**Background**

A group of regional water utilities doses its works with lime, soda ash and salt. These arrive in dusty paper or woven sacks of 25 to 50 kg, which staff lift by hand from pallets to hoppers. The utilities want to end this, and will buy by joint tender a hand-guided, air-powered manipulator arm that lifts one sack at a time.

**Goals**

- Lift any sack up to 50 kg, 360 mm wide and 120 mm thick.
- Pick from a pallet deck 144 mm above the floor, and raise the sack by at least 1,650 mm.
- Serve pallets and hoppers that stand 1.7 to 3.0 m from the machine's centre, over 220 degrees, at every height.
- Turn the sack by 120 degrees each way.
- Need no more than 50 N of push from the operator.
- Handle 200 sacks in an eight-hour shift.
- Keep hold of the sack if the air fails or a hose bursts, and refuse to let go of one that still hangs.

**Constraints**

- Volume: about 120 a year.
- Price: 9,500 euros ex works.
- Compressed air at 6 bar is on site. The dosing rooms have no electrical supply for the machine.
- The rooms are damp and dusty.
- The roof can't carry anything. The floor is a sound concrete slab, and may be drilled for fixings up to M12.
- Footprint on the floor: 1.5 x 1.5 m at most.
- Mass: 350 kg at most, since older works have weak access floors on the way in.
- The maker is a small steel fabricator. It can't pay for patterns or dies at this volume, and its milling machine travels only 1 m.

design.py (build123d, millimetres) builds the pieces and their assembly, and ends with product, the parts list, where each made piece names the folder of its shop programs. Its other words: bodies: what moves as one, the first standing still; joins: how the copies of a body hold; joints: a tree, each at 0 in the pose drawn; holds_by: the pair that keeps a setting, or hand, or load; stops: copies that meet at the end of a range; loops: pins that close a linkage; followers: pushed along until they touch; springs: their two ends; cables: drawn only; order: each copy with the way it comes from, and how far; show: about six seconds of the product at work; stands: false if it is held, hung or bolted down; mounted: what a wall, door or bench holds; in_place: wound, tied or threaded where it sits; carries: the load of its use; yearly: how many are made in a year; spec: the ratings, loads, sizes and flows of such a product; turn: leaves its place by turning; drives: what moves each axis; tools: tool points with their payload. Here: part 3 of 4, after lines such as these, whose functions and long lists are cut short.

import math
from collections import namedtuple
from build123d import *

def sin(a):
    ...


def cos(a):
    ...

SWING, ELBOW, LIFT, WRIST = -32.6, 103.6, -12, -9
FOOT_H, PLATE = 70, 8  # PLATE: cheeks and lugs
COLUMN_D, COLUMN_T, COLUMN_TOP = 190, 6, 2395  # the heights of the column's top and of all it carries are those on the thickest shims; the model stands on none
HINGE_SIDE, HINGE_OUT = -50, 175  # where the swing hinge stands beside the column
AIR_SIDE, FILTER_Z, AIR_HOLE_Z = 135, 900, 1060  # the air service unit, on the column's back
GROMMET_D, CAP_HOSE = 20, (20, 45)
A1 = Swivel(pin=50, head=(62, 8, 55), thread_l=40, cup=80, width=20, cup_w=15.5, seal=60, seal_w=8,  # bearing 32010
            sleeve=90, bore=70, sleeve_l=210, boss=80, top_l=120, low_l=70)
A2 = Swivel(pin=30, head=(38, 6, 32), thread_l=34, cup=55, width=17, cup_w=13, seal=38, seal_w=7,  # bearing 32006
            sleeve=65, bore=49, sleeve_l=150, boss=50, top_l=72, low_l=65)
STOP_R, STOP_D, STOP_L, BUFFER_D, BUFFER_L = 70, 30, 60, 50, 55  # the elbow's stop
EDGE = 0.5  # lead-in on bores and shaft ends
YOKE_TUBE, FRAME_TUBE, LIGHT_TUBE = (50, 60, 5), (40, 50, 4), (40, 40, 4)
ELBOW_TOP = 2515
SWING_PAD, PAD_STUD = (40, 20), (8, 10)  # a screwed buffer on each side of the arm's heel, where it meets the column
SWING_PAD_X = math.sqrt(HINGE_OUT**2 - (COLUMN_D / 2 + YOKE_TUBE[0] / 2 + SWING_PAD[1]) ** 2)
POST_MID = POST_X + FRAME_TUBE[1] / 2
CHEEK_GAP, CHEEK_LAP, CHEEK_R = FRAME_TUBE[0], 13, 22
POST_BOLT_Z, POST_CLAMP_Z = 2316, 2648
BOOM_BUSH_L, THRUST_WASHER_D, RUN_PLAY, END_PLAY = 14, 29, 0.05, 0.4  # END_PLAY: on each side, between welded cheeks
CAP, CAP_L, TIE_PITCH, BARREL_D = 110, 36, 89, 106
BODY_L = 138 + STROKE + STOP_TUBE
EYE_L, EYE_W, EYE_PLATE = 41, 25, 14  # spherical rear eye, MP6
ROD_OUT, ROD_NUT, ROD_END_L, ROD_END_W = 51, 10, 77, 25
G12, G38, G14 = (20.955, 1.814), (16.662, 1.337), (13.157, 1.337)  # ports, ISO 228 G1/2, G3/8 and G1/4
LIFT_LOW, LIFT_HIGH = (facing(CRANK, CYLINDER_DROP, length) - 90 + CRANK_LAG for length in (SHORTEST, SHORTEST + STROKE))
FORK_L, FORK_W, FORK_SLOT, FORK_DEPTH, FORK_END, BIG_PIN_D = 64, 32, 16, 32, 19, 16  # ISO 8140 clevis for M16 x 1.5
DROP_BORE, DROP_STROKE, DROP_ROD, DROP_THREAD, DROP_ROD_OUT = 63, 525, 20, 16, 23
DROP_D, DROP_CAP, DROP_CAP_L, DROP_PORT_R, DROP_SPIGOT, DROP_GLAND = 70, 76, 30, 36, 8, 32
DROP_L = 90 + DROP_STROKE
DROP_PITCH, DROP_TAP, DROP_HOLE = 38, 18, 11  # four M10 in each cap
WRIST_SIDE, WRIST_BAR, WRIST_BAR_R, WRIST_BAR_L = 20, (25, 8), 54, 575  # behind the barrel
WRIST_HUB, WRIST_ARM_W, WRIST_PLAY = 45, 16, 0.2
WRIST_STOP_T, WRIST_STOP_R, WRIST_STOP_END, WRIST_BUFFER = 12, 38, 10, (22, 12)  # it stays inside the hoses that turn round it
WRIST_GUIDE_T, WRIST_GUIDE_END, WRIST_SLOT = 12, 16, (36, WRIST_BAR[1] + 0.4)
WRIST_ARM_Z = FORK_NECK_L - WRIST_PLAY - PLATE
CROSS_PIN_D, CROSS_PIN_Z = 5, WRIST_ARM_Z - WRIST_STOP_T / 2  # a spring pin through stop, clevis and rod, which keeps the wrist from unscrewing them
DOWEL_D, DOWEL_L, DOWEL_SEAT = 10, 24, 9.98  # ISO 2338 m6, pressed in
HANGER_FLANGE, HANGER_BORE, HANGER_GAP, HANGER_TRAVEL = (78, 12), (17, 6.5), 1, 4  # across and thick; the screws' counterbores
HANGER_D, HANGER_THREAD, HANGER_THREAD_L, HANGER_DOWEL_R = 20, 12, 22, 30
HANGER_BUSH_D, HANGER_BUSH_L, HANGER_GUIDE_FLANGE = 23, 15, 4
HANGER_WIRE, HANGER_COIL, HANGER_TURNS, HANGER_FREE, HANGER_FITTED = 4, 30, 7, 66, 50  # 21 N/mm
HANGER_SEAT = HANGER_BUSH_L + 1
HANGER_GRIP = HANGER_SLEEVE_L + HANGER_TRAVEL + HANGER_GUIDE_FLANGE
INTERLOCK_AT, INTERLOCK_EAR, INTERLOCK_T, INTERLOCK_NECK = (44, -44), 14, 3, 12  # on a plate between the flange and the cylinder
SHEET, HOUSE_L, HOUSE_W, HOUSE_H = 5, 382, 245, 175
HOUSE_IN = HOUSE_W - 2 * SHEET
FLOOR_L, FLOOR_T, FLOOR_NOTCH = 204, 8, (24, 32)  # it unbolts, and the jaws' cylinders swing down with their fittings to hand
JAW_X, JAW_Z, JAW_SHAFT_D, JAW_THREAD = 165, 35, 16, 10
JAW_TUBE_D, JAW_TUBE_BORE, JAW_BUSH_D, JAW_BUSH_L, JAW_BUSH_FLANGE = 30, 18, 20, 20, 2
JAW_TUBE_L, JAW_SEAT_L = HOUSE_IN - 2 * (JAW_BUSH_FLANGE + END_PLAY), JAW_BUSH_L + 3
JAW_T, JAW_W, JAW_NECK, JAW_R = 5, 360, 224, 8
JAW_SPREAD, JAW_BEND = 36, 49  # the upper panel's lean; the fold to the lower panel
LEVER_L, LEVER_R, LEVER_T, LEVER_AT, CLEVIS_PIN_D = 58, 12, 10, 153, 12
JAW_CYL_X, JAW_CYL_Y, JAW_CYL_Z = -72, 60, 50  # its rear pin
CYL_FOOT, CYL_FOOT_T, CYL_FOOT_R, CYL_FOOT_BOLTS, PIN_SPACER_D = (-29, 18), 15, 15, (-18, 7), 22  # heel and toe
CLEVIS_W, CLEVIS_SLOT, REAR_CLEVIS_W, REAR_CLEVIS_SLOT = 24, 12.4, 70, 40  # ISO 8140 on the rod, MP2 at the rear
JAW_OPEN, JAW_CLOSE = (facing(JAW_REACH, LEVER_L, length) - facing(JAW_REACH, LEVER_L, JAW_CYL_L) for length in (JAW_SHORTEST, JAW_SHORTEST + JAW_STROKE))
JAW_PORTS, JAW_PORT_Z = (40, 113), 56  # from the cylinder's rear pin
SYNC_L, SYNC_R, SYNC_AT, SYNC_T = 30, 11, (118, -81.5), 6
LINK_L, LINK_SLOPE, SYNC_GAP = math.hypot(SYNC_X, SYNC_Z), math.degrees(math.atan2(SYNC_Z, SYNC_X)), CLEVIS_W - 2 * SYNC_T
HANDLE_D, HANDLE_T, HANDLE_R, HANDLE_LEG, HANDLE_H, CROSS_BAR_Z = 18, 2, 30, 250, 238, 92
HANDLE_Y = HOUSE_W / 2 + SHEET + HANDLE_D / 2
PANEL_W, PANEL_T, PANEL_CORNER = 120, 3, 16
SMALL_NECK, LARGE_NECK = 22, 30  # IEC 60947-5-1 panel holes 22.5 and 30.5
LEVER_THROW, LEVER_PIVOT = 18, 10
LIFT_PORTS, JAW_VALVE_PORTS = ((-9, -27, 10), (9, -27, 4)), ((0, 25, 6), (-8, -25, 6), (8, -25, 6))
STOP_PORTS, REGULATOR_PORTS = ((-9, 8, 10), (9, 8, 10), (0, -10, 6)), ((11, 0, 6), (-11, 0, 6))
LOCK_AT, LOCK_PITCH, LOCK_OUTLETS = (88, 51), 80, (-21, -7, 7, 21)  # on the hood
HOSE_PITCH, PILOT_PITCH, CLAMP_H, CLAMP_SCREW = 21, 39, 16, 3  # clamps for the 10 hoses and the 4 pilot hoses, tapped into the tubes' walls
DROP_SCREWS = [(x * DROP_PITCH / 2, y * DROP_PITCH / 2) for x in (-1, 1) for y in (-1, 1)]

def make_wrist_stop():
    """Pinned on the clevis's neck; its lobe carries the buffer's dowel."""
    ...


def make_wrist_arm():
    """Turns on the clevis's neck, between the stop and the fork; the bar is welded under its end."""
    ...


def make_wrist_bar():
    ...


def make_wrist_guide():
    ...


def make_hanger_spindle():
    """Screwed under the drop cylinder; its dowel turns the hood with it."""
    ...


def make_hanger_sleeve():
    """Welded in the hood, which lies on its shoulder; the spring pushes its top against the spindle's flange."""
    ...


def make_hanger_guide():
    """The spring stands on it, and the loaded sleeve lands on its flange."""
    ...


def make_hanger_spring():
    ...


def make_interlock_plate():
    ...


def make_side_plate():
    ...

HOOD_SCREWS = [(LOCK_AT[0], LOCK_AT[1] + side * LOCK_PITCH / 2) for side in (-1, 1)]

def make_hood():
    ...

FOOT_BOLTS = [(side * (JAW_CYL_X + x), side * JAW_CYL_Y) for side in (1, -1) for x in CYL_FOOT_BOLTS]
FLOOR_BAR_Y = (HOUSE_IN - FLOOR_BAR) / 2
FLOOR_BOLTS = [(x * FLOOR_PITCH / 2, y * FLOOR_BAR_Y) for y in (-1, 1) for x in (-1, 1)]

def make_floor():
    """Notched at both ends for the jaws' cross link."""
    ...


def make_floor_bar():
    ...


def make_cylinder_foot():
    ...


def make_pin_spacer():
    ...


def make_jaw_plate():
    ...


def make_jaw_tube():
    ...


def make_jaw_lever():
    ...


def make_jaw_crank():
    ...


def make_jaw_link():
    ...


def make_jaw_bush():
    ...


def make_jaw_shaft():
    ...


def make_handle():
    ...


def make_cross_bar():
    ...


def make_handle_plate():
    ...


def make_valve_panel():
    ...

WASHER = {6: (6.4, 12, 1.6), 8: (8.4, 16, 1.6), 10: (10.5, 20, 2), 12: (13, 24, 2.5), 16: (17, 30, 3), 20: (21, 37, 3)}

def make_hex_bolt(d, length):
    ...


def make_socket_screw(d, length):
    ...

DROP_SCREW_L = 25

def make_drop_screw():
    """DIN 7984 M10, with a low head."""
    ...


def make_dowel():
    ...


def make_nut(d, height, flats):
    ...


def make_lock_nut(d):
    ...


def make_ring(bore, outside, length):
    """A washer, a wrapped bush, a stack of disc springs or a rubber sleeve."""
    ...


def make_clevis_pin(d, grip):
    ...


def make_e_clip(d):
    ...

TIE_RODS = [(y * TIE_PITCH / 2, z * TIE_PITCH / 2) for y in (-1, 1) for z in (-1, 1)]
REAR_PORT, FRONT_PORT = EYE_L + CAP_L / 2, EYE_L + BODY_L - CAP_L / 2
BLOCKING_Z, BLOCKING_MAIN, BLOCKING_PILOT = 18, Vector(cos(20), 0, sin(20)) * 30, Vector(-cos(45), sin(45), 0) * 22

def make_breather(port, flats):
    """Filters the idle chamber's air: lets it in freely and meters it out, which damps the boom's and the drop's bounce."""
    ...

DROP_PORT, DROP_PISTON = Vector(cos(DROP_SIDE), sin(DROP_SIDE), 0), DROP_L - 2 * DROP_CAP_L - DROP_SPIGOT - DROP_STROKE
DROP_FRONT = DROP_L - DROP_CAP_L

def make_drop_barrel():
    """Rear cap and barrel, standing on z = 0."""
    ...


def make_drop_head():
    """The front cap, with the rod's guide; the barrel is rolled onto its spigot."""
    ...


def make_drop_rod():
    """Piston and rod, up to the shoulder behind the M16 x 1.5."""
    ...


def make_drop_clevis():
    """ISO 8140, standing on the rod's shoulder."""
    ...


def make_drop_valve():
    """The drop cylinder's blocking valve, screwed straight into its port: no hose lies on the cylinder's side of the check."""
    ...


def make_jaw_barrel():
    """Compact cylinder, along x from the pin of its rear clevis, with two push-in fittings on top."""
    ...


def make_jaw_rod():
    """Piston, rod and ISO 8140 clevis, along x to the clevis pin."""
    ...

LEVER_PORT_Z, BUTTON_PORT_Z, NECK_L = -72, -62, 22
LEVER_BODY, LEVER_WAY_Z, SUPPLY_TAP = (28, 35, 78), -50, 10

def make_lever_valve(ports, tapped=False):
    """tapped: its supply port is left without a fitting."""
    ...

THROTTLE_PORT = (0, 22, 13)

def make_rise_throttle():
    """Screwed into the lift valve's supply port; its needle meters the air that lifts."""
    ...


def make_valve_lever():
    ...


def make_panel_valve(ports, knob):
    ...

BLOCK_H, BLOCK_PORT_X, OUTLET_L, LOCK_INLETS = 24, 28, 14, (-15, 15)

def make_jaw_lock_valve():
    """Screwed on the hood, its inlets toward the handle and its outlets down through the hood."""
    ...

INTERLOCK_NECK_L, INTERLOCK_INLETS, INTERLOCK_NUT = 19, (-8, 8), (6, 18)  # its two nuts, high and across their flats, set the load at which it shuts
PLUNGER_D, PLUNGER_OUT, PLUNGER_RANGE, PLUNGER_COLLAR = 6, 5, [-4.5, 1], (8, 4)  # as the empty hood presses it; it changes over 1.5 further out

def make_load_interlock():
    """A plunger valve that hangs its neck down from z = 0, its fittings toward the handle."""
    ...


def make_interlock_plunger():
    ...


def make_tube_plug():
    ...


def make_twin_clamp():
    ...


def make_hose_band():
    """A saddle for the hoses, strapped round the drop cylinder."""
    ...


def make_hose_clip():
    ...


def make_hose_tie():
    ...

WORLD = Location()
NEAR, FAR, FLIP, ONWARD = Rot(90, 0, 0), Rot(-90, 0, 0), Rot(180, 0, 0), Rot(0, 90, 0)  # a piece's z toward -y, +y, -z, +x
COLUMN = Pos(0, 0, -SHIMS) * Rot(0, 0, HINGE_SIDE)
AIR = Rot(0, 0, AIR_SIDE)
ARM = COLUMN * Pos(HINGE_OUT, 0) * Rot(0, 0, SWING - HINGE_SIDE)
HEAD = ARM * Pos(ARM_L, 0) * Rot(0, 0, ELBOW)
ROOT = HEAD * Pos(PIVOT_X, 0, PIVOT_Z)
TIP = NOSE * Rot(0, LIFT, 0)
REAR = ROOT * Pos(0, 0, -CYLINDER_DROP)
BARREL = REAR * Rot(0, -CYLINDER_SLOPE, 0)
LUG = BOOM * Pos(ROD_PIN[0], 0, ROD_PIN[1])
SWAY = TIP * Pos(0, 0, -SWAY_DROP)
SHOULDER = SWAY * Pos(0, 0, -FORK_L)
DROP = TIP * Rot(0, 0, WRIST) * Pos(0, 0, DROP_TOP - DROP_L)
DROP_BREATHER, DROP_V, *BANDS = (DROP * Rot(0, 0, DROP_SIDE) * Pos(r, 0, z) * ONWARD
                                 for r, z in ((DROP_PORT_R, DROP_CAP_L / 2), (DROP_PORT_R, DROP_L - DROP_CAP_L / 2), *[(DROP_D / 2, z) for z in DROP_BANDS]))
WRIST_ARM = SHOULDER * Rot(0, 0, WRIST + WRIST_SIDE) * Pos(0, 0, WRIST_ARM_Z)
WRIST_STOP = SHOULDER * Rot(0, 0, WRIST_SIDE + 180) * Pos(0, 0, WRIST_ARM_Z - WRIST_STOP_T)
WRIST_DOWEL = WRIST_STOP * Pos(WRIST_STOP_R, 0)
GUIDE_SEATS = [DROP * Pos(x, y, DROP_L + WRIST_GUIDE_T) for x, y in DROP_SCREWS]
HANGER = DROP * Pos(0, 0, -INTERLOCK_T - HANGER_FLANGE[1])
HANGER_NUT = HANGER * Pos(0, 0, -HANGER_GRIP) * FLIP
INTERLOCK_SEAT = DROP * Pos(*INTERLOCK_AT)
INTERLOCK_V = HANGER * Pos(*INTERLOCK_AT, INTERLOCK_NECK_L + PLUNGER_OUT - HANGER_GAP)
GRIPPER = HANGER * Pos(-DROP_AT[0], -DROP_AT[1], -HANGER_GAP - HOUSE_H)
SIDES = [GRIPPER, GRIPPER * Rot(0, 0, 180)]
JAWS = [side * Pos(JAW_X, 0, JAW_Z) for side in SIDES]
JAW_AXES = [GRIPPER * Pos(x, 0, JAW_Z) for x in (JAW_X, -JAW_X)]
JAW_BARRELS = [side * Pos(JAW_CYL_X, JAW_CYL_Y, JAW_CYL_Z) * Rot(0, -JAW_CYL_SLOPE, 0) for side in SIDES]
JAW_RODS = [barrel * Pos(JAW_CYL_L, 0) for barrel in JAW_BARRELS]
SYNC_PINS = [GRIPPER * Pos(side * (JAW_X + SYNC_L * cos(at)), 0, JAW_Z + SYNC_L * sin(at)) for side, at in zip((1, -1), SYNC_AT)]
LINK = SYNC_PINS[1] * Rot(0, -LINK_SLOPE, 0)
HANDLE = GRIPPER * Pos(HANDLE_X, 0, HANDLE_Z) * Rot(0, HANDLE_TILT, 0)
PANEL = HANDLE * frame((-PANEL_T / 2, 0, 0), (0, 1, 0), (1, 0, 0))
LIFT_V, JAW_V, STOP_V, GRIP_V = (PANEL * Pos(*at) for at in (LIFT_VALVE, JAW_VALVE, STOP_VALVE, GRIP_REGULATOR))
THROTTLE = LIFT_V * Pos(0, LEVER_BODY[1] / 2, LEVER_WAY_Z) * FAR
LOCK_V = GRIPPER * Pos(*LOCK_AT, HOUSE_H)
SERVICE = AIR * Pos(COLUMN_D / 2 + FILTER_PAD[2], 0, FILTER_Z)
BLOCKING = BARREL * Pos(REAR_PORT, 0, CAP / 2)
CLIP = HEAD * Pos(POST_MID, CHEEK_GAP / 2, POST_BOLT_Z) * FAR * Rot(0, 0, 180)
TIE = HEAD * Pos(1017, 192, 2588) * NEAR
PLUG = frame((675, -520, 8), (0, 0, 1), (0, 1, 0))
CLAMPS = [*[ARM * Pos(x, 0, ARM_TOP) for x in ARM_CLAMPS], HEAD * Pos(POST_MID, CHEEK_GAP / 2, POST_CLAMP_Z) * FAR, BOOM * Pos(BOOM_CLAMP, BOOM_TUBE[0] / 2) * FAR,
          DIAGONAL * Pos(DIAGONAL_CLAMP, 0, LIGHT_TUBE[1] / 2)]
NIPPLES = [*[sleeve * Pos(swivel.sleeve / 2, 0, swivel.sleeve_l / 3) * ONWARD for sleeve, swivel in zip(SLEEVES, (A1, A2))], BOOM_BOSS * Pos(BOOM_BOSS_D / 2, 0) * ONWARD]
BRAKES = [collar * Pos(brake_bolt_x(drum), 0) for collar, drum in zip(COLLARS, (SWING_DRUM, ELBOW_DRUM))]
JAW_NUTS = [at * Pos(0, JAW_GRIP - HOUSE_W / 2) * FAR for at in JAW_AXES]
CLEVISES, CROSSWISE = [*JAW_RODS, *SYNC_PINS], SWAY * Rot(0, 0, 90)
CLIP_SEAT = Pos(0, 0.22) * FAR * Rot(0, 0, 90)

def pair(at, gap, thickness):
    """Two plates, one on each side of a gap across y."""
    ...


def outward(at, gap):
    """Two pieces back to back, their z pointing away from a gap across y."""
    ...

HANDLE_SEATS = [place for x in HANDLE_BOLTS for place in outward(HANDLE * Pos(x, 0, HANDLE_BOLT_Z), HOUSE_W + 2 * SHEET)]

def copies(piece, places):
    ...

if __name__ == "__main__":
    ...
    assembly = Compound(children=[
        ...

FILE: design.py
        CROSSWISE * Pos(0, -FORK_W / 2) * NEAR * make_clevis_pin(BIG_PIN_D, FORK_W),  # Drop clevis pin-1
        SHOULDER * make_drop_clevis(),  # Drop clevis-1
        SHOULDER * Pos(0, WRIST_HUB / 2, CROSS_PIN_Z) * NEAR * make_ring(CROSS_PIN_D - 2, CROSS_PIN_D, WRIST_HUB),  # Cross pin-1
        SHOULDER * make_drop_rod(),  # Drop rod-1
        DROP * make_drop_barrel(),  # Drop cylinder-1
        DROP * Pos(0, 0, DROP_FRONT) * make_drop_head(),  # Drop head-1
        DROP_V * make_drop_valve(),  # Drop valve-1
        DROP_BREATHER * make_breather(G38, 19),  # Drop breather-1

        WRIST_STOP * make_wrist_stop(),  # Wrist stop-1
        *copies(make_dowel(), [WRIST_DOWEL, HANGER * Pos(-HANGER_DOWEL_R, 0, HANGER_FLANGE[1] - DOWEL_L)]),  # Dowel
        WRIST_DOWEL * Pos(0, 0, WRIST_STOP_T) * make_ring(DOWEL_D - 0.5, *WRIST_BUFFER),  # Wrist buffer-1
        WRIST_ARM * make_wrist_arm(),  # Wrist arm-1
        WRIST_ARM * Pos(WRIST_BAR_R, 0) * make_wrist_bar(),  # Wrist bar-1
        DROP * Pos(0, 0, DROP_L) * make_wrist_guide(),  # Wrist guide-1
        *copies(make_ring(*WASHER[10]), GUIDE_SEATS),  # Guide washer
        *copies(make_drop_screw(), [*[at * Pos(0, 0, WASHER[10][2]) for at in GUIDE_SEATS], *[HANGER * Pos(x, y, HANGER_BORE[1]) * FLIP for x, y in DROP_SCREWS]]),  # Drop screw

        HANGER * make_hanger_spindle(),  # Hanger spindle-1
        HANGER * make_hanger_sleeve(),  # Hanger sleeve-1
        HANGER * Pos(0, 0, -EDGE) * FLIP * make_ring(HANGER_D, HANGER_BUSH_D, HANGER_BUSH_L),  # Hanger bush-1
        HANGER * Pos(0, 0, -HANGER_SEAT - HANGER_FITTED) * make_hanger_spring(),  # Hanger spring-1
        HANGER * Pos(0, 0, -HANGER_GRIP) * make_hanger_guide(),  # Hanger guide-1
        HANGER_NUT * make_ring(*WASHER[HANGER_THREAD]),  # Hanger washer-1
        HANGER_NUT * Pos(0, 0, WASHER[HANGER_THREAD][2]) * make_lock_nut(HANGER_THREAD),  # Hanger nut-1
        DROP * Pos(0, 0, -INTERLOCK_T) * make_interlock_plate(),  # Interlock plate-1
        INTERLOCK_V * make_load_interlock(),  # Load interlock-1
        INTERLOCK_V * make_interlock_plunger(),  # Interlock plunger-1
        *copies(make_nut(INTERLOCK_NECK, *INTERLOCK_NUT), [INTERLOCK_SEAT, INTERLOCK_SEAT * Pos(0, 0, -INTERLOCK_T) * FLIP]),  # Interlock nut

        *copies(make_side_plate(), pair(GRIPPER, HOUSE_IN, SHEET)),  # Side plate
        GRIPPER * Pos(0, 0, HOUSE_H) * FLIP * make_hood(),  # Hood-1
        GRIPPER * make_floor(),  # Floor-1
        *copies(make_floor_bar(), [GRIPPER * Pos(0, y * FLOOR_BAR_Y, FLOOR_T) for y in (-1, 1)]),  # Floor bar
        *copies(make_hex_bolt(6, 20), [GRIPPER * Pos(x, y) * FLIP for x, y in FLOOR_BOLTS]),  # Floor bolt
        *copies(make_cylinder_foot(), [side * Pos(JAW_CYL_X, JAW_CYL_Y + CYL_FOOT_T / 2, FLOOR_T) * NEAR for side in SIDES]),  # Cylinder foot
        *copies(make_hex_bolt(8, 20), [GRIPPER * Pos(x, y) * FLIP for x, y in FOOT_BOLTS]),  # Foot bolt
        *copies(make_pin_spacer(), [place for at in JAW_BARRELS for place in outward(at, CYL_FOOT_T + END_PLAY)]),  # Pin spacer
        *copies(make_jaw_barrel(), JAW_BARRELS),  # Jaw cylinder
        *copies(make_jaw_rod(), JAW_RODS),  # Jaw rod
        *copies(make_clevis_pin(BIG_PIN_D, REAR_CLEVIS_W), [at * Pos(0, -REAR_CLEVIS_W / 2) * NEAR for at in JAW_BARRELS]),  # Rear clevis pin
        *copies(make_e_clip(BIG_PIN_D), [*[at * Pos(0, REAR_CLEVIS_W / 2) * CLIP_SEAT for at in JAW_BARRELS], CROSSWISE * Pos(0, FORK_W / 2) * CLIP_SEAT]),  # Large clevis clip
        *copies(make_clevis_pin(CLEVIS_PIN_D, CLEVIS_W), [at * Pos(0, -CLEVIS_W / 2) * NEAR for at in CLEVISES]),  # Clevis pin
        *copies(make_e_clip(CLEVIS_PIN_D), [at * Pos(0, CLEVIS_W / 2) * CLIP_SEAT for at in CLEVISES]),  # Clevis clip
        *copies(make_jaw_crank(), [place * Rot(0, 0, at) for jaw, at in zip(JAWS, SYNC_AT) for place in pair(jaw, SYNC_GAP, SYNC_T)]),  # Jaw crank
        LINK * Pos(0, LEVER_T / 2) * NEAR * make_jaw_link(),  # Jaw link-1
        *copies(make_jaw_plate(), [jaw * Rot(0, 90 - JAW_SPREAD, 0) * Pos(0, 0, JAW_TUBE_D / 2 + JAW_T) * FLIP for jaw in JAWS]),  # Jaw plate
        *copies(make_jaw_tube(), [jaw * Pos(0, JAW_TUBE_L / 2) * NEAR for jaw in JAWS]),  # Jaw tube
        *copies(make_jaw_lever(), [jaw * Pos(0, JAW_CYL_Y + LEVER_T / 2) * NEAR * Rot(0, 0, LEVER_AT) for jaw in JAWS]),  # Jaw lever

        *copies(make_jaw_bush(), [place for jaw in JAWS for place in outward(jaw, JAW_TUBE_L)]),  # Jaw bush
        *copies(make_jaw_shaft(), [at * Pos(0, -HOUSE_W / 2) * NEAR for at in JAW_AXES]),  # Jaw shaft
        *copies(make_ring(*WASHER[JAW_THREAD]), JAW_NUTS),  # Jaw washer
        *copies(make_lock_nut(JAW_THREAD), [at * Pos(0, 0, WASHER[JAW_THREAD][2]) for at in JAW_NUTS]),  # Jaw nut

        HANDLE * make_handle(),  # Handle-1
        HANDLE * Pos(0, 0, CROSS_BAR_Z) * Rot(0, 0, 90) * make_cross_bar(),  # Cross bar-1
        *copies(make_tube_plug(), [HANDLE * Pos(-HANDLE_LEG, y * HANDLE_Y) * Rot(0, -90, 0) for y in (-1, 1)]),  # Handle plug
        *copies(make_handle_plate(), pair(HANDLE, HOUSE_W, SHEET)),  # Handle plate
        *copies(make_hex_bolt(8, 20), [at * Pos(0, 0, WASHER[8][2]) for at in HANDLE_SEATS]),  # Handle bolt
        *copies(make_ring(*WASHER[8]), HANDLE_SEATS),  # Handle washer
        *copies(make_nut(8, 6.5, 14), [at * Pos(0, 0, -2 * SHEET) * FLIP for at in HANDLE_SEATS]),  # Handle nut
        PANEL * make_valve_panel(),  # Valve panel-1
        LIFT_V * make_lever_valve(LIFT_PORTS, tapped=True),  # Lift valve-1
        THROTTLE * make_rise_throttle(),  # Rise throttle-1
        LIFT_V * Pos(0, 0, LEVER_PIVOT) * make_valve_lever(),  # Lift lever-1
        JAW_V * make_lever_valve(JAW_VALVE_PORTS),  # Jaw valve-1
        JAW_V * Pos(0, 0, LEVER_PIVOT) * Rot(-LEVER_THROW, 0, 0) * make_valve_lever(),  # Jaw valve lever-1
        STOP_V * make_panel_valve(STOP_PORTS, 26),  # Stop valve-1
        GRIP_V * make_panel_valve(REGULATOR_PORTS, 44),  # Grip regulator-1
        *copies(make_ring(SMALL_NECK, 30, 6), [at * Pos(0, 0, PANEL_T) for at in (LIFT_V, JAW_V)]),  # Small panel ring
        *copies(make_ring(LARGE_NECK, 38, 6), [at * Pos(0, 0, PANEL_T) for at in (STOP_V, GRIP_V)]),  # Large panel ring
        LOCK_V * make_jaw_lock_valve(),  # Jaw lock valve-1
        *copies(make_socket_screw(4, 30), [GRIPPER * Pos(x, y, HOUSE_H + BLOCK_H) for x, y in HOOD_SCREWS]),  # Valve screw

        *copies(make_twin_clamp(), CLAMPS),  # Hose clamp
        *copies(make_hose_band(), BANDS),  # Hose band
        *copies(make_socket_screw(CLAMP_SCREW, 20), [at * Pos(0, 0, CLAMP_H) for at in CLAMPS]),  # Clamp screw
        CLIP * make_hose_clip(),  # Hose clip-1
        HEAD * Pos(POST_MID, -CHEEK_GAP / 2, POST_BOLT_Z) * NEAR * make_hex_bolt(8, 55),  # Clip bolt-1
        CLIP * Pos(0, 0, 2) * make_lock_nut(8),  # Clip nut-1
        TIE * make_hose_tie(),  # Hose tie-1
    ])


# ================================================================ the product
def spot(at, x=0, y=0, z=0):
    return [round(v, 3) for v in (at * Pos(x, y, z)).position]


def way(at, x, y, z):
    return [round(v, 6) for v in ((at * Pos(x, y, z)).position - at.position).normalized()]


def some(piece, *numbers):
    return [f"{piece}-{n}" for n in numbers]


def every(piece, count):
    return some(piece, *range(1, count + 1))


def one(*pieces):
    return [f"{piece}-1" for piece in pieces]


def made(name, material, finish):
    return {name: {"folder": name.lower().replace(" ", "_"), "material": material, "finish": finish}}


def thread(male, d, pitch, start, end):
    return {"male": male, "d": d, "pitch": pitch, "from": list(start), "to": list(end)}


def bought(name, material, finish, grams, *threads):
    return {"bought": name, "material": material, "finish": finish, "grams": grams, **({"threads": list(threads)} if threads else {})}


def drop_thread():
    return thread(False, *G38, *[DROP_PORT * r + Vector(0, 0, DROP_CAP_L / 2) for r in (DROP_PORT_R, DROP_PORT_R - 12)])


def put(names, at, direction, travel):
    return {"put": [names] if isinstance(names, str) else names, "from": way(at, *direction), "travel": travel}


def over_lever(names, clear):
    """The jaw valve's lever leans: a piece clears the neck first, by clear along it, and then follows the lever."""
    moves = [(0, 0, 1), (0, 0.2, 0), (0, 3 * sin(LEVER_THROW), 3 * cos(LEVER_THROW))]
    return {"put": names, "path": [list((JAW_V * Pos(clear * Vector(move))).position - JAW_V.position) for move in moves]}


def joined(kind, first, *others):
    return [[first, other, kind] for other in others]


def hinge(name, on, moves, at, axis, **more):
    return {"name": name, "type": "hinge", "on": on, "moves": moves, "at": spot(at), "axis": way(at, *axis), **more}


def hose(d, finish, *stations):
    """Stations are (body, frame, point), with a direction where a fitting, clamp or hole sets one."""
    points = [Vector(spot(at, *point)) for _, at, point, *_ in stations]
    through = []
    for k, (body, at, _, *given) in enumerate(stations):
        heading = way(at, *given[0]) if given else [round(v, 4) for v in ((points[k] - points[k - 1]).normalized() + (points[k + 1] - points[k]).normalized()).normalized()]
        through.append([body, list(points[k]), heading])
    return {"d": d, "finish": finish, "through": through}


def run(body, at, *points):
    return [(body, at, point) for point in points]


def shifted(stations, x, y, z):
    """A thin hose that is taped to a thick one."""
    return [(body, at, (point[0] + x, point[1] + y, point[2] + z)) for body, at, point in stations]


def clamped(body, at, channel, heading=1):
    """Channels 1 and -1 take the 10 hoses, 2 and -2 the 4 hoses."""
    return body, at, (0, math.copysign((HOSE_PITCH, PILOT_PITCH)[abs(channel) - 1] / 2, channel), CLAMP_H / 2), (heading, 0, 0)


def drop_fitting(fitting, end, heading):
    """End 1 points down the drop cylinder and -1 up; so does the heading."""
    return "drop barrel", DROP_V, (end * fitting[0], *fitting[1:]), (heading, 0, 0)


def port(valve, ports, number, heading):
    """A panel valve's fitting; heading 1 arrives there and -1 leaves."""
    return "gripper", valve, (*ports[number][:2], LEVER_PORT_Z if valve in (LIFT_V, JAW_V) else BUTTON_PORT_Z), (0, 0, heading)


def inlet(valve, y, heading):
    return "gripper" if valve is LOCK_V else "drop barrel", valve, (BLOCK_PORT_X, y, BLOCK_H / 2), (-heading, 0, 0)


def blocking_port(fitting):
    return "barrel", BLOCKING, tuple(fitting + Vector(0, 0, BLOCKING_Z)), tuple(-fitting)


def jaw_hose(outlet, jaw, end, *between):
    return hose(6, BLUE_HOSE if end else RED_HOSE, ("gripper", LOCK_V, (0, LOCK_OUTLETS[outlet], -OUTLET_L), (0, 0, -1)), *run("gripper", GRIPPER, *between),
                (f"jaw barrel {jaw + 1}", JAW_BARRELS[jaw], (JAW_PORTS[end], 0, JAW_PORT_Z), (0, 0, -1)))


def guided(seconds, lift, move):
    return {"move": {"lift": lift, "tip": -lift, "sway": 0, **move}, "seconds": seconds}


def hinge_steps(n, names, link):
    """Bearings and seals into a sleeve, the link's yoke over it along the arm, then pin and nut, and the brake's screws."""
    cup, cone, seal, ring, bush, pin, washer = names.split(", ")
    brake = BRAKES[n - 1]
    return [put(one(cup, cone), ARM, Z, 40), put([f"{cup}-2", f"{cone}-2"], ARM, MINUS_Z, 40), put(f"{ring}-1", ARM, Z, 25), put(f"{seal}-1", ARM, Z, 20),
            put(f"{seal}-2", ARM, MINUS_Z, 20), put(f"Grease nipple-{n}", NIPPLES[n - 1], Z, 20), put(link, ARM, X, 150),
            put(f"{bush}-1", ARM, MINUS_Z, 100), put(f"{pin}-1", ARM, Z, 480), put(f"{washer}-1", ARM, MINUS_Z, 45), put(f"Spindle nut-{n}", ARM, MINUS_Z, 45),
            put(f"Lug washer-{n}", brake, Y, 15), put(f"Lug screw-{n}", brake, Y, 45), put(f"Lug nut-{n}", brake, MINUS_Y, 20),
            put(f"Brake washer-{2 * n - 1}", brake, MINUS_Y, 15), put(f"Brake screw-{n}", brake, MINUS_Y, 70), put(f"Brake washer-{2 * n}", brake, Y, 20),
            put(f"Brake spring-{n}", brake, Y, 20), put(f"Brake nut-{n}", brake, Y, 20)]


def pin_steps(at, pin, washer, nut, travel=100):
    return [put(pin, at, MINUS_Y, travel), put(washer, at, Y, 35), put(nut, at, Y, 35)]


def jaw_steps(n):
    """A jaw with its cylinder and the cylinder's foot, built on the bench."""
    side, barrel = SIDES[n - 1], JAW_BARRELS[n - 1]
    return [{"put": [f"Jaw tube-{n}"]}, put(f"Jaw plate-{n}", side, (cos(JAW_SPREAD), 0, sin(JAW_SPREAD)), 40),
            *[put(names, side, (cos(at), 0, sin(at)), 40) for names, at in ((f"Jaw lever-{n}", LEVER_AT), (some("Jaw crank", 2 * n - 1, 2 * n), SYNC_AT[n - 1]))],
            put(f"Jaw bush-{2 * n - 1}", side, MINUS_Y, 40), put(f"Jaw bush-{2 * n}", side, Y, 40), put([f"Jaw cylinder-{n}", f"Jaw rod-{n}"], barrel, MINUS_X, 50),
            put(f"Clevis pin-{n}", barrel, MINUS_Y, 32), put(f"Clevis clip-{n}", barrel, Z, 25), put(f"Cylinder foot-{n}", side, MINUS_X, 60),
            put(some("Pin spacer", 2 * n - 1, 2 * n), side, Z, 50), put(f"Rear clevis pin-{n}", barrel, MINUS_Y, 85), put(f"Large clevis clip-{n}", barrel, Z, 25)]


X, Y, Z, MINUS_X, MINUS_Y, MINUS_Z = (1, 0, 0), (0, 1, 0), (0, 0, 1), (-1, 0, 0), (0, -1, 0), (0, 0, -1)
RED, ZINC, BLACK, ALLOY = "#b5180f paint", "zinc steel", "blackened steel", "aluminium"
RED_HOSE, BLUE_HOSE = "#e0787c plastic", "#6f9cb8 plastic"
S235, S355, C45, CRMO, BRONZE, BEARING_STEEL, AL = "mild steel S235", "structural steel S355", "steel C45", "alloy steel 42CrMo4", "phosphor bronze", "bearing steel 100Cr6", "aluminium 6061-T6"
MADE = [
    (S235, RED, "Side rail, End rail, Column rail, Grid bar, Foot, Foot pad, Column plate, Gusset, Filter pad, Strut cap, Tube cap, Post liner, Side plate, Hood, Floor, Floor bar, "
                "Cylinder foot, Jaw tube, Jaw lever, Jaw crank, Jaw link, Handle, Cross bar, Handle plate, Valve panel, Hanger sleeve"),
    (S355, RED, "Column tube, Column cap, Hinge saddle, Swing sleeve, Elbow sleeve, Heel boss, Lower boss, Arm boss, Head boss, Stop post, Brake lug, Arm root, Arm tube, Arm end, "
                "Arm strut, Heel tube, Brace, Under tube, Upper tube, Lower tube, Post, Post shoe, Diagonal, Boom cheek, Cylinder cheek, Boom tube, Boom boss, Rod lug, Tip cheek, Jaw plate"),
    (S355, ZINC, "Swing washer, Wrist arm, Wrist bar"), (S355, BLACK, "Wrist stop"), (S235, ZINC, "Interlock plate"), ("spring steel", BLACK, "Hanger spring"),
    (CRMO, BLACK, "Swing pin, Elbow pin, Hanger spindle"), (C45, BLACK, "Swing ring, Seal ring, Swing bush, Adjusting bush"), (C45, RED, "Jaw shaft"),
    (C45, ZINC, "Pivot pin, Rod pin, Tip block"), (BRONZE, "bronze", "Boom bush, Jaw bush, Pin spacer, Eye washer, Rod washer, Hanger guide"),
    ("phenolic laminate", "#5a2418 plastic", "Swing collar, Elbow collar, Wrist guide")]
STANDARD = {
    "Column bolt": "ISO4017 M16x45", "Column washer": "ISO7089 M16", "Service unit screw": "ISO4762 M6x16", "Spindle washer": "ISO7089 M20",
    "Spindle nut": "ISO7040 M20", "Brake screw": "ISO4762 M6x65", "Brake washer": "ISO7089 M6", "Brake nut": "ISO7040 M6", "Pivot washer": "ISO7089 M12",
    "Pivot nut": "ISO7040 M12", "Rear eye screw": "ISO4762 M10x30", "Rod nut": "ISO4035 M20x1.5", "Floor bolt": "ISO4017 M6x20",
    "Foot bolt": "ISO4017 M8x20", "Clevis clip": "DIN6799 9", "Large clevis clip": "DIN6799 12", "Jaw washer": "ISO7089 M10", "Jaw nut": "ISO7040 M10",
    "Handle bolt": "ISO4017 M8x20", "Handle washer": "ISO7089 M8", "Valve screw": "ISO4762 M4x30", "Clamp screw": "ISO4762 M3x20", "Clip bolt": "ISO4017 M8x55",
    "Clip nut": "ISO7040 M8", "Lug screw": "ISO4762 M6x40", "Lug washer": "ISO7089 M6", "Lug nut": "ISO7040 M6", "Dowel": "ISO2338 10x24",
    "Guide washer": "ISO7089 M10", "Hanger washer": "ISO7089 M12", "Hanger nut": "ISO7040 M12", "Interlock nut": "ISO4035 M12x1"}
LIFT_CYLINDER = "air cylinder ISO 15552 100 x 375 with full-bore stop tube and end cushions, 10 bar"
DROP_CYLINDER = "round air cylinder 63 x 525 with end cushions, 10 bar"
JAW_CYLINDER = "compact air cylinder ISO 21287 63 x 40 with rear clevis MP2, rod clevis and push-in fittings, 10 bar"
SWING_BEARING, ELBOW_BEARING = "tapered roller bearing 32010, 50 x 80 x 20", "tapered roller bearing 32006, 30 x 55 x 17"
LIFT_VALVE_NAME = "hand lever valve 5/3 G1/4, spring centred with port 4 shut and port 2 vented, exhaust flow control, push-in fittings, panel neck M22 x 1"
JAW_VALVE_NAME = "hand lever valve 5/2 G1/8, with a detent in both positions and push-in fittings, panel neck M22 x 1"
INTERLOCK_NAME = "plunger valve 3/2 M5, normally closed, spring return, with overtravel, push-in fittings and neck M12 x 1"
SWING_END = 180 - math.degrees(math.acos(SWING_PAD_X / HINGE_OUT))
ELBOW_END = 180 - math.degrees(math.asin((FRAME_TUBE[0] + BUFFER_D) / 2 / STOP_R))
SWING_RANGE = [round(end * SWING_END - SWING + HINGE_SIDE, 2) for end in (-1, 1)]
ELBOW_RANGE = [round(end * ELBOW_END - ELBOW, 2) for end in (-1, 1)]
TIP_ENDS, SWAY_ENDS = (-130.2, 127.9), (-110, 108.8)  # far from plumb, the drop's clevis or the wrist's arm meets the boom, the tip block or its nut
WRIST_END = 180 - math.degrees(math.asin((WRIST_ARM_W + WRIST_BUFFER[0]) / 2 / WRIST_STOP_R))
WRIST_RANGE = [round(end * WRIST_END - WRIST, 2) for end in (-1, 1)]
JAW_LEVER_RANGE = [-2 * LEVER_THROW, 0]  # shut, and open
LIFT_RANGE = [round(LIFT_LOW - LIFT, 2), round(LIFT_HIGH - LIFT, 2)]
JAW_RANGE = [round(JAW_OPEN, 2), round(JAW_CLOSE, 2)]
# The loops at the tip have the length for the drop cylinder's stroke and a half turn of the wrist each way, 30 degrees more than its stop allows.
BLUE_LOOPS = [*run("drop barrel", TIP, (25, 55, -50), (115, 48, 5), (235, 40, 45), (333, 40, 3), (276, 45, -81), (160, 62, -140), (40, 95, -200), (-85, 60, -248)),
              *run("fork", TIP, (-180, -5, -280), (-195, -60, -230), (-150, -75, -165), (-92, -62, -70), (-85, -46, 5)),
              *run("boom", TIP, (-140, -18, 82), (-240, 10, 120), (-390, 26, 130))]

product = {
    "name": "Pneumatic column manipulator with sack gripper",
    "yearly": 120,
    "pieces": {
        **{name: piece for material, finish, names in MADE for each in names.split(", ") for name, piece in made(each, material, finish).items()},
        **{name: {"bought": size} for name, size in STANDARD.items()},
        "Swing cup": bought(SWING_BEARING, BEARING_STEEL, "steel", 135),
        "Swing cone": bought(SWING_BEARING, BEARING_STEEL, "steel", 235),
        "Bearing cup": bought(ELBOW_BEARING, BEARING_STEEL, "steel", 60),
        "Bearing cone": bought(ELBOW_BEARING, BEARING_STEEL, "steel", 110),
        "Swing seal": bought("radial shaft seal 60 x 80 x 8", "rubber NBR", "black rubber", 26),
        "Lip seal": bought("radial shaft seal 38 x 55 x 7", "rubber NBR", "black rubber", 14),
        "Tip bush": bought("wrapped bronze bush ISO 3547 with PTFE lining, 20 x 23 x 25", BRONZE, "bronze", 20),
        "Hanger bush": bought("wrapped bronze bush ISO 3547 with PTFE lining, 20 x 23 x 15", BRONZE, "bronze", 12),
        "Anchor washer": bought("thick washer for steelwork DIN 7989 M12, 13.5 x 24 x 8", S235, ZINC, 19),
        "Drop screw": bought("low head socket screw DIN 7984 M10x25, 8.8", "bolt steel 23MnB4", BLACK, 22, thread(True, 10, 1.5, (0, 0, 0), (0, 0, -DROP_SCREW_L))),
        "Wrist buffer": bought("polyurethane buffer sleeve 9.5 x 22 x 12, 90 Shore A", "TPU", "black plastic", 4),
        "Brake spring": bought("disc springs DIN 2093 A 12.5 x 6.2 x 0.7, three nested pairs, 5.1 free", "spring steel", BLACK, 3),
        "Grease nipple": bought("grease nipple DIN 71412 A M6", S235, ZINC, 3, thread(True, 6, 1, (0, 0, 0), (0, 0, -5))),
        "Stop buffer": bought("polyurethane buffer sleeve 29 x 50 x 55, 90 Shore A", "TPU", "#b5281c plastic", 85),
        "Swing pad": bought("polyurethane buffer 40 x 20 with steel stud M8 x 10, 90 Shore A", "TPU", "#b5281c plastic", 50, thread(True, PAD_STUD[0], 1.25, (0, 0, 0), (0, 0, -PAD_STUD[1]))),
        "Grommet": bought("push-in rubber grommet for a 20 hole", "rubber EPDM", "black rubber", 3),
        "Cross pin": bought("slotted spring pin ISO 8752 5 x 45", "spring steel", BLACK, 4),
        "Handle plug": bought("ribbed plug for tube 18 x 2", "TPE", "black plastic", 2),
        "Handle nut": bought("hexagon weld nut DIN 929 M8", S235, RED, 6, thread(False, 8, 1.25, (0, 0, 0), (0, 0, 6.5))),
        "Column nut": bought("hexagon weld nut DIN 929 M16", S235, RED, 29, thread(False, 16, 2, (0, 0, 0), (0, 0, 13))),
        "Rear clevis pin": bought("clevis pin 16 x 75 with groove", C45, ZINC, 124),
        "Drop clevis pin": bought("clevis pin 16 x 37 with groove", C45, ZINC, 64),
        "Clevis pin": bought("clevis pin 12 x 29 with groove", C45, ZINC, 29),
        "Lift cylinder": bought(LIFT_CYLINDER, AL, ALLOY, 5600, *[thread(False, 10, 1.5, (EYE_L, y, z), (EYE_L + 18, y, z)) for y, z in TIE_RODS],
                                *[thread(False, *G12, (x, 0, CAP / 2), (x, 0, CAP / 2 - 14)) for x in (REAR_PORT, FRONT_PORT)]),
        "Lift rod": bought(LIFT_CYLINDER, C45, "chrome", 4200, thread(True, 20, 1.5, (0, 0, 0), (40, 0, 0))),
        "Rear eye": bought("spherical rear eye ISO 15552 MP6 for bore 100, pin 20", "ductile iron", "#3a3a40 paint", 1400),
        "Rod end": bought("spherical rod end ISO 8139 M20 x 1.5, pin 20", C45, ZINC, 410, thread(False, 20, 1.5, (-ROD_END_L, 0, 0), (35 - ROD_END_L, 0, 0))),
        "Blocking valve": bought("pilot-operated check valve G1/2 with bleed button and push-in fittings", "brass C360", "nickel", 130, thread(True, *G12, (0, 0, 0), (0, 0, -12))),
        "Breather": bought("one-way exhaust throttle G1/2 with silencer", "brass C360", BLACK, 50, thread(True, *G12, (0, 0, 0), (0, 0, -9))),
        "Drop cylinder": bought(DROP_CYLINDER, AL, "#e2e7ee paint", 1500, *[thread(False, 10, 1.5, (x, y, 0), (x, y, DROP_TAP)) for x, y in DROP_SCREWS], drop_thread()),
        "Drop head": bought(DROP_CYLINDER, AL, "#e2e7ee paint", 380, *[thread(False, 10, 1.5, (x, y, DROP_CAP_L), (x, y, DROP_CAP_L - DROP_TAP)) for x, y in DROP_SCREWS], drop_thread()),
        "Drop rod": bought(DROP_CYLINDER, C45, "chrome", 1850, thread(True, DROP_THREAD, 1.5, (0, 0, 0), (0, 0, FORK_L - FORK_DEPTH))),
        "Drop clevis": bought("rod clevis ISO 8140 M16 x 1.5, cross-drilled with the rod", C45, ZINC, 300, thread(False, DROP_THREAD, 1.5, (0, 0, 0), (0, 0, FORK_L - FORK_DEPTH))),
        "Drop valve": bought("pilot-operated check valve G3/8 with bleed button and push-in tees", "brass C360", "#24304a plastic", 120,
                             thread(True, *G38, (0, 0, 0), (0, 0, -10))),
        "Drop breather": bought("one-way exhaust throttle G3/8 with silencer", "brass C360", BLACK, 35, thread(True, *G38, (0, 0, 0), (0, 0, -9))),
        "Jaw cylinder": bought(JAW_CYLINDER, AL, ALLOY, 1100),
        "Jaw rod": bought(JAW_CYLINDER, C45, "chrome", 420),
        "Air service unit": bought("lockable shut-off valve and relieving filter-regulator G3/8, key-locked at 6 bar, with gauge and bracket", AL, "#c9ccd0 paint", 780),
        "Supply plug": bought("quick coupling plug for 10 hose", "brass C360", "nickel", 40),
        "Lift valve": bought(LIFT_VALVE_NAME, AL, ALLOY, 290, thread(True, SMALL_NECK, 1, (0, 0, 0), (0, 0, 14)),
                             thread(False, *G14, *[(0, LEVER_BODY[1] / 2 - deep, LEVER_WAY_Z) for deep in (0, SUPPLY_TAP)])),
        "Rise throttle": bought("meter-in flow control G1/4 with lock nut and push-in fitting, set to 100 l/min", "brass C360", "nickel", 40, thread(True, *G14, (0, 0, 0), (0, 0, -8))),
        "Lift lever": bought(LIFT_VALVE_NAME, "PA6", "black plastic", 20),
        "Jaw valve": bought(JAW_VALVE_NAME, AL, ALLOY, 260, thread(True, SMALL_NECK, 1, (0, 0, 0), (0, 0, 14))),
        "Jaw valve lever": bought(JAW_VALVE_NAME, "PA6", "black plastic", 20),
        "Stop valve": bought("latching stop button valve 3/2 G1/4 that vents its outlet, with push-in fittings, panel neck M30 x 1.5", AL, "#8c1410 plastic", 200,
                             thread(True, LARGE_NECK, 1.5, (0, 0, 0), (0, 0, 12))),
        "Grip regulator": bought("pressure regulator G1/8, 2 to 6 bar, gauge in its knob, panel neck M30 x 1.5", AL, "#303236 plastic", 210,
                                 thread(True, LARGE_NECK, 1.5, (0, 0, 0), (0, 0, 12))),
        "Small panel ring": bought("knurled panel ring M22 x 1", AL, "black anodised aluminium", 6, thread(False, SMALL_NECK, 1, (0, 0, 0), (0, 0, 6))),
        "Large panel ring": bought("knurled panel ring M30 x 1.5", AL, "black anodised aluminium", 8, thread(False, LARGE_NECK, 1.5, (0, 0, 0), (0, 0, 6))),
        "Jaw lock valve": bought("double pilot-operated check valve G1/8 with flow controls and push-in fittings", AL, ALLOY, 200),
        "Load interlock": bought(INTERLOCK_NAME, AL, "black anodised aluminium", 65, thread(True, INTERLOCK_NECK, 1, (0, 0, 0), (0, 0, -INTERLOCK_NECK_L))),
        "Interlock plunger": bought(INTERLOCK_NAME, "stainless steel 303", "steel", 7),
        "Hose clamp": bought("hose clamp for two 10 and two 4 hoses", "PA6", "white plastic", 8),
        "Hose band": bought("hose saddle for two 10 and two 4 hoses, with cable tie", "PA6", "white plastic", 12),
        "Hose clip": bought("P-clip for 10 hose", "steel DC01", ZINC, 10),
        "Hose tie": bought("hose bundling sleeve 36 long", "rubber EPDM", "black rubber", 4),
    },
    "bodies": {
        "base": one("Column tube"),
        "arm": [*one("Arm root", "Arm tube", "Arm end", "Arm strut", "Heel tube", "Brace", "Under tube", "Strut cap", "Arm boss", "Heel boss", "Elbow sleeve", "Swing pin",
                     "Swing ring", "Swing bush", "Swing washer", "Spindle nut", "Stop post", "Stop buffer", "Swing collar", "Elbow collar"),
                *[name for piece in ("Swing cone", "Bearing cup", "Lip seal", "Swing pad", "Brake lug", "Brake screw", "Brake spring", "Brake nut") for name in every(piece, 2)],
                *[name for piece in ("Lug screw", "Lug washer", "Lug nut") for name in every(piece, 2)],
                *every("Brake washer", 4), "Grease nipple-2", *every("Hose clamp", 3), *every("Clamp screw", 3)],
        "head": [*one("Upper tube", "Lower tube", "Post", "Post liner", "Post shoe", "Tube cap", "Diagonal", "Head boss", "Lower boss", "Elbow pin", "Seal ring", "Adjusting bush",
                      "Spindle washer", "Hose clip", "Clip bolt", "Clip nut"),
                 *[name for piece in ("Bearing cone", "Boom cheek", "Cylinder cheek", "Pivot pin", "Pivot washer", "Pivot nut", "Eye washer") for name in every(piece, 2)],
                 "Spindle nut-2", *some("Hose clamp", 4, 6), *some("Clamp screw", 4, 6)],
        "boom": [*one("Boom tube", "Boom boss", "Hose tie"), *[name for piece in ("Boom bush", "Rod lug", "Tip cheek", "Rod pin") for name in every(piece, 2)],
                 "Grease nipple-3", *every("Rod washer", 4), *some("Pivot washer", 3, 4), *some("Pivot nut", 3, 4), "Hose clamp-5", "Clamp screw-5"],
        "barrel": [*one("Lift cylinder", "Rear eye", "Blocking valve", "Breather"), *every("Rear eye screw", 4)],
        "rod": one("Lift rod", "Rod end", "Rod nut"),
        "fork": one("Tip block", "Tip bush"),
        "drop rod": [*one("Drop rod", "Drop clevis", "Cross pin", "Drop clevis pin", "Wrist stop", "Dowel", "Wrist buffer"), "Large clevis clip-3"],
        "wrist arm": one("Wrist arm", "Wrist bar"),
        "drop barrel": [*one("Drop cylinder", "Drop head", "Drop valve", "Drop breather", "Wrist guide", "Hanger spindle", "Hanger spring", "Hanger guide", "Hanger washer", "Hanger nut",
                             "Interlock plate", "Load interlock"),
                        "Dowel-2", *every("Hose band", 2), *every("Interlock nut", 2), *every("Guide washer", 4), *every("Drop screw", 8)],
        "plunger": one("Interlock plunger"),
        "gripper": [*one("Hood", "Hanger sleeve", "Hanger bush", "Floor", "Handle", "Cross bar", "Valve panel", "Lift valve", "Rise throttle", "Jaw valve", "Stop valve",
                         "Grip regulator", "Jaw lock valve"),
                    *[name for piece in ("Side plate", "Floor bar", "Cylinder foot", "Jaw shaft", "Jaw washer", "Jaw nut", "Valve screw") for name in every(piece, 2)],
                    *[name for piece in ("Handle plate", "Handle plug", "Small panel ring", "Large panel ring") for name in every(piece, 2)],
                    *[name for piece in ("Floor bolt", "Foot bolt", "Pin spacer", "Handle bolt", "Handle washer", "Handle nut") for name in every(piece, 4)]],
        "link": one("Jaw link"),
        **{f"jaw {n}": [f"Jaw plate-{n}", f"Jaw tube-{n}", f"Jaw lever-{n}", *some("Jaw crank", 2 * n - 1, 2 * n), *some("Jaw bush", 2 * n - 1, 2 * n),
                        f"Clevis pin-{n + 2}", f"Clevis clip-{n + 2}"] for n in (1, 2)},
        **{f"jaw barrel {n}": [f"Jaw cylinder-{n}", f"Rear clevis pin-{n}", f"Large clevis clip-{n}"] for n in (1, 2)},
        **{f"jaw rod {n}": [f"Jaw rod-{n}", f"Clevis pin-{n}", f"Clevis clip-{n}"] for n in (1, 2)},
        "lift lever": one("Lift lever"),
        "jaw lever": one("Jaw valve lever"),
    },
    # Welds are MAG fillet or butt welds, made before any paint, bearing or rubber goes on. Screws in tapped holes and weld nuts go in with threadlocker.
    "joins": [
        *[join for n in (1, 2) for join in joined("weld", f"Side rail-{n}", *every("End rail", 2), *every("Column rail", 3), *some("Foot", n, n + 2))],
        *joined("weld", "End rail-1", *some("Grid bar", 1, 2), *some("Foot", 1, 2)), *joined("weld", "End rail-2", *some("Grid bar", 3, 4), *some("Foot", 3, 4)),
        *joined("weld", "Column rail-1", *some("Grid bar", 1, 2)), *joined("weld", "Column rail-3", *some("Grid bar", 3, 4)),
        *[[f"Foot-{n}", f"Foot pad-{n}", "weld"] for n in range(1, 5)],
        *[[f"Anchor washer-{n}", f"Foot pad-{n}", "rests"] for n in range(1, 5)],  # until the site's screw clamps it
        *[join for n, nuts in enumerate(((1, 2, 3), (4, 5), (6, 7, 8)), 1) for join in joined("weld", f"Column rail-{n}", *some("Column nut", *nuts))],
        *joined("weld", "Column tube-1", *one("Column plate", "Column cap", "Filter pad"), *every("Gusset", 4), *every("Hinge saddle", 2)),
        *joined("weld", "Column plate-1", *every("Gusset", 4)),
        *joined("weld", "Swing sleeve-1", "Column cap-1", *every("Hinge saddle", 2)),
        *joined("weld", "Arm root-1", *one("Arm boss", "Arm strut", "Arm tube")),
        *joined("weld", "Arm end-1", *one("Arm tube", "Elbow sleeve", "Stop post")),
        *joined("weld", "Arm strut-1", *one("Heel tube", "Brace", "Strut cap")),
        *joined("weld", "Under tube-1", *one("Arm tube", "Arm end", "Brace", "Elbow sleeve"), "Brake lug-2"), *joined("weld", "Heel tube-1", *one("Heel boss", "Brake lug")),
        *joined("weld", "Post-1", *one("Upper tube", "Lower tube", "Diagonal", "Post liner", "Post shoe", "Tube cap"), *every("Boom cheek", 2), *every("Cylinder cheek", 2)),
        *joined("weld", "Upper tube-1", *one("Head boss", "Diagonal")), *joined("weld", "Lower tube-1", *one("Lower boss", "Post shoe")),
        *joined("weld", "Boom tube-1", "Boom boss-1", *every("Rod lug", 2), *every("Tip cheek", 2)),
        *joined("weld", "Hood-1", *every("Side plate", 2), "Hanger sleeve-1"), ["Wrist arm-1", "Wrist bar-1", "weld"],
        *[join for n in (1, 2) for join in joined("weld", f"Side plate-{n}", f"Floor bar-{n}", *some("Handle nut", n, n + 2))],
        *[join for n in (1, 2) for join in joined("weld", f"Jaw tube-{n}", f"Jaw plate-{n}", f"Jaw lever-{n}", *some("Jaw crank", 2 * n - 1, 2 * n))],
        *[join for n in (1, 2) for join in joined("press", f"Jaw tube-{n}", *some("Jaw bush", 2 * n - 1, 2 * n))],
        *joined("weld", "Handle-1", *one("Cross bar", "Valve panel"), *every("Handle plate", 2)), ["Cross bar-1", "Valve panel-1", "weld"],
        *joined("press", "Handle-1", *every("Handle plug", 2)),
        *joined("press", "Swing sleeve-1", *every("Swing cup", 2), *every("Swing seal", 2)),
        *joined("press", "Elbow sleeve-1", *every("Bearing cup", 2), *every("Lip seal", 2)),
        ["Stop post-1", "Stop buffer-1", "press"], ["Column tube-1", "Grommet-1", "press"], ["Column cap-1", "Grommet-2", "press"],
        *joined("press", "Boom boss-1", *every("Boom bush", 2)), ["Tip block-1", "Tip bush-1", "press"], ["Drop rod-1", "Cross pin-1", "press"],
        ["Wrist stop-1", "Cross pin-1", "press"], *joined("press", "Dowel-1", *one("Wrist stop", "Wrist buffer")),
        ["Hanger spindle-1", "Dowel-2", "press"], ["Hanger sleeve-1", "Hanger bush-1", "press"],
        ["Drop cylinder-1", "Drop head-1", "crimp"], *joined("tie", "Drop cylinder-1", *every("Hose band", 2)),
    ],
    "joints": [
        hinge("swing", "base", "arm", ARM * Pos(0, 0, COLUMN_TOP - A1.sleeve_l / 2), Z, range=SWING_RANGE, holds_by=one("Swing collar", "Swing sleeve")),
        hinge("elbow", "arm", "head", HEAD * Pos(0, 0, ELBOW_TOP - A2.sleeve_l / 2), Z, range=ELBOW_RANGE, holds_by=one("Elbow collar", "Lower boss")),
        hinge("lift", "head", "boom", ROOT, MINUS_Y, range=LIFT_RANGE),
        hinge("tip", "boom", "fork", TIP, MINUS_Y, range=[round(90 + LIFT + end, 2) for end in TIP_ENDS], holds_by="hand"),  # the gripper swings freely on these two pins, and its weight keeps it plumb
        hinge("sway", "fork", "drop rod", SWAY, X, range=list(SWAY_ENDS), holds_by="hand"),
        hinge("cylinder pivot", "head", "barrel", REAR, MINUS_Y),
        {"name": "cylinder stroke", "type": "slide", "on": "barrel", "moves": "rod", "at": spot(BARREL, EYE_L + BODY_L), "axis": way(BARREL, *X)},
        {"name": "wrist", "type": "turn-slide", "on": "drop rod", "moves": "drop barrel", "at": spot(DROP, 0, 0, DROP_L - DROP_CAP_L / 2), "axis": way(DROP, *Z),
         "range": {"slide": [-DROP_STROKE, 0], "turn": WRIST_RANGE}},
        {"name": "wrist bar", "type": "slide", "on": "drop barrel", "moves": "wrist arm", "at": spot(WRIST_ARM, WRIST_BAR_R, 0, WRIST_GUIDE_T / 2 - DROP_ROD_OUT - WRIST_ARM_Z),
         "axis": way(DROP, *Z)},
        {"name": "hanger", "type": "slide", "on": "drop barrel", "moves": "gripper", "at": spot(HANGER, 0, 0, -HANGER_SEAT / 2), "axis": way(HANGER, *Z),
         "range": [-HANGER_TRAVEL, 0], "holds_by": "load"},
        {"name": "plunger", "type": "slide", "on": "drop barrel", "moves": "plunger", "at": spot(INTERLOCK_V, 0, 0, -INTERLOCK_NECK_L / 2), "axis": way(HANGER, *Z), "range": PLUNGER_RANGE},
        *[joint for n, jaw, barrel in zip((1, 2), JAWS, JAW_BARRELS) for joint in (
            hinge(f"jaw {n}", "gripper", f"jaw {n}", jaw, Y, range=JAW_RANGE),
            hinge(f"jaw cylinder pivot {n}", "gripper", f"jaw barrel {n}", barrel, Y),
            {"name": f"jaw stroke {n}", "type": "slide", "on": f"jaw barrel {n}", "moves": f"jaw rod {n}", "at": spot(barrel, 100), "axis": way(barrel, *X)})],
        hinge("link", "jaw 1", "link", SYNC_PINS[0], Y),
        hinge("lift lever", "gripper", "lift lever", LIFT_V * Pos(0, 0, LEVER_PIVOT), MINUS_X, range=[-LEVER_THROW, LEVER_THROW], holds_by="hand"),  # the valve's spring centres it
        hinge("jaw lever", "gripper", "jaw lever", JAW_V * Pos(0, 0, LEVER_PIVOT), MINUS_X, range=JAW_LEVER_RANGE, holds_by=one("Jaw valve lever", "Jaw valve")),  # the valve's detent
    ],
    "loops": [
        {"between": ["rod", "boom"], "at": spot(LUG), "axis": way(LUG, *Y)},
        *[{"between": [f"jaw rod {n}", f"jaw {n}"], "at": spot(rod), "axis": way(rod, *Y)} for n, rod in zip((1, 2), JAW_RODS)],
        {"between": ["link", "jaw 2"], "at": spot(SYNC_PINS[1]), "axis": way(GRIPPER, *Y)},
        {"between": ["wrist arm", "drop rod"], "at": spot(WRIST_ARM, 0, 0, PLATE / 2), "axis": way(WRIST_ARM, *Z)},
    ],
    "springs": [{"copy": "Hanger spring-1", "from": ["drop barrel", spot(HANGER, 0, 0, -HANGER_SEAT - HANGER_FITTED)], "to": ["gripper", spot(HANGER, 0, 0, -HANGER_SEAT)]}],
    "followers": [{"joint": "plunger", "between": one("Interlock plunger", "Hood"), "toward": -1}],

    "stops": [
        *[{"joint": "swing", "at": at, "between": [pad, "Column tube-1"]} for at, pad in zip(SWING_RANGE, every("Swing pad", 2))],
        *[{"joint": "elbow", "at": at, "between": ["Upper tube-1", "Stop buffer-1"]} for at in ELBOW_RANGE],
        *[{"joint": "lift", "at": at, "between": one("Lift rod", "Lift cylinder")} for at in LIFT_RANGE],
        *[{"joint": "sway", "at": at, "between": between} for at, between in zip(SWAY_ENDS, (one("Drop clevis", "Tip block"), ["Wrist arm-1", "Pivot nut-4"]))],
        *[{"joint": "wrist.slide", "at": at, "between": one("Drop rod", cap)} for at, cap in ((-DROP_STROKE, "Drop head"), (0, "Drop cylinder"))],
        *[{"joint": f"jaw {n}", "at": at, "between": [f"Jaw rod-{n}", f"Jaw cylinder-{n}"]} for n in (1, 2) for at in JAW_RANGE],
        *[{"joint": "wrist.turn", "at": at, "between": one("Wrist arm", "Wrist buffer")} for at in WRIST_RANGE],
        *[{"joint": "hanger", "at": at, "between": one("Hanger sleeve", end)} for at, end in ((-HANGER_TRAVEL, "Hanger guide"), (0, "Hanger spindle"))],
        *[{"joint": "plunger", "at": at, "between": one("Interlock plunger", "Load interlock")} for at in PLUNGER_RANGE],
        *[{"joint": "lift lever", "at": at, "between": one("Lift lever", "Lift valve")} for at in (-LEVER_THROW, LEVER_THROW)],
        *[{"joint": "jaw lever", "at": at, "between": one("Jaw valve lever", "Jaw valve")} for at in JAW_LEVER_RANGE],
    ],
    # At 6 bar the lift cylinder gives 4.7 kN, the drop cylinder 1.68 kN and each jaw cylinder 1.87 kN. A 50 kg sack asks 1360 N m of the level boom, and 795 N of the drop.
    # The lift's and the drop's speeds are those of lowering; the rise throttle makes lifting slower.
    # The torque changes along each stroke. The lift is rated level, and has 1680 N m at the top
    # The linked jaws are one axis with two cylinders, of which the first is named. Each gives 107 N m shut, and 95 on a sack 390 wide
    # None has a friction brake: check valves on the cylinders shut the air in whenever the levers are let go
    "drives": [{"joint": "lift", "by": one("Lift cylinder", "Lift rod"), "rated": 1850, "peak": 1850, "speed": 15, "brake": True},
               {"joint": "wrist.slide", "by": one("Drop cylinder", "Drop rod"), "rated": 1680, "peak": 1680, "speed": 300, "brake": True},
               {"joint": "jaw 1", "by": one("Jaw cylinder", "Jaw rod"), "rated": 214, "peak": 214, "speed": 70, "brake": True}],
    "tools": [{"on": "Floor-1", "at": spot(GRIPPER, 0, 0, -100), "payload_kg": 50}],
    # No electrics. One supply rail: shop air, 400 l/min, through plug, shut-off and a filter-regulator locked at 6 bar, in red 10 hose up the column and out to the stop valve.
    # Stop: the button shuts the supply and vents what lies behind it, so no cylinder gets air, and all the check valves shut and hold the load.
    # Lift: stop valve, rise throttle, lift valve, blue 10 hose, then the drop valve on the drop cylinder's upper port and the blocking valve on the lift cylinder's rear port.
    # The drop needs less pressure (1.1 bar empty, 2.8 loaded) than the boom (1.6 to 2.1, 3.4 to 4.7), so it draws in first and lets out last.
    # Speed: the rise throttle passes 100 l/min from the first moment, which lifts the empty gripper at 0.24 m/s (0.45 at the peak of its start), and 50 kg at 0.10 to 0.14.
    # The load lowers both cylinders through the lift valve's exhaust throttle, at 0.3 m/s at most.
    # Brake: both valves are checks in the cylinders' own ports, which only the lift lever's 'down' opens, by the 4 pilot hose; no hose lies behind them, so a burst one lets nothing sink.
    # Their bleed buttons lower a load without air. The shut-in air stays a spring: a sack that runs out raises the gripper by up to 0.6 m, and one that drops at once throws it so far.
    # Jaws: stop valve, grip regulator, jaw valve, jaw lock valve (two pilot checks: the jaws stay shut without air), 6 hoses to both ends of both cylinders.
    # The jaw lever stays at 'shut' by its detent, so the regulator feeds through the check all the time, follows a sack that necks in, and makes up leaks.
    # Sensor: the load interlock lies in the opening line, and passes air only while the hood presses its plunger. It weighs what hangs in the jaws at any height, with no use of the lift's air:
    # from 10 kg on it shuts the line and vents the check's pilot; empty jaws, and a sack that is set down, can always be opened. A broken hanger spring or hose leaves the jaws shut.
    # The supply hose stands in a bow over the elbow's axis, with slack to spare when the arm is straight
    "cables": [
        hose(10, RED_HOSE, ("base", PLUG, (0, 0, 0), MINUS_Z),
             *run("base", WORLD, (685, -600, 45), (675, -655, 140), (545, -600, 210), (378, -422, 282), (235, -265, 335), (130, -215, 285), (30, -215, 205),
                  (-150, -160, 200), (-210, 0, 200), (-160, 130, 270), (-70, 160, 600)),
             ("base", SERVICE, (36, -58, -30), Z)),
        hose(10, RED_HOSE, ("base", SERVICE, (36, 66, 30), Z), ("base", AIR, (152, 34, AIR_HOLE_Z - 45)), ("base", AIR, (COLUMN_D / 2 + 4, 0, AIR_HOLE_Z), MINUS_X),
             ("base", AIR, (COLUMN_D / 2 - 14, 0, AIR_HOLE_Z), MINUS_X), ("base", AIR, (20, 0, AIR_HOLE_Z + 65), Z), ("base", COLUMN, (*CAP_HOSE, COLUMN_TOP - 60), Z),
             ("base", COLUMN, (*CAP_HOSE, COLUMN_TOP + 20), Z), *run("arm", ARM, (-95, 30, 2540), (30, 25, 2582), (230, 20, 2558)), clamped("arm", CLAMPS[0], 1),
             clamped("arm", CLAMPS[1], 1), ("arm", ARM, (1180, 0, 2528)), clamped("arm", CLAMPS[2], 1), *run("arm", ARM, (1640, -8, 2535), (1765, -32, 2586)),
             *run("head", HEAD, (-39, 41, 2609), (-2, 2, 2615)), clamped("head", CLAMPS[5], 1), *run("head", HEAD, (160, 34, 2650), (260, 34, 2648)),
             clamped("head", CLAMPS[3], 1), ("boom", HEAD, (752, 147, 2586)), ("boom", TIE, (0, -5.5, 0), X), ("boom", HEAD, (1255, 145, 2582)), clamped("boom", CLAMPS[4], 1),
             *run("boom", TIP, (-390, 30, 112), (-235, 5, 103)), *run("fork", TIP, (-131, -35, 63), (-70, -60, -10), (-72, -68, -100), (-120, -70, -215), (-150, -50, -300)),
             *run("drop barrel", TIP, (-85, 35, -330), (55, 90, -285), (165, 74, -220), (285, 58, -105), (315, 58, -15), (220, 58, 25), (110, 66, -15), (45, 72, -140), (20, 64, -235)),
             clamped("drop barrel", BANDS[1], -1), clamped("drop barrel", BANDS[0], -1), *run("gripper", HANGER, (45, 45, 134), (125, 41, 62)), port(STOP_V, STOP_PORTS, 1, 1)),
        hose(10, RED_HOSE, port(STOP_V, STOP_PORTS, 0, -1), *run("gripper", LIFT_V, (-14, -34, -106), (-8, 9, -109)), ("gripper", THROTTLE, THROTTLE_PORT, MINUS_Y)),
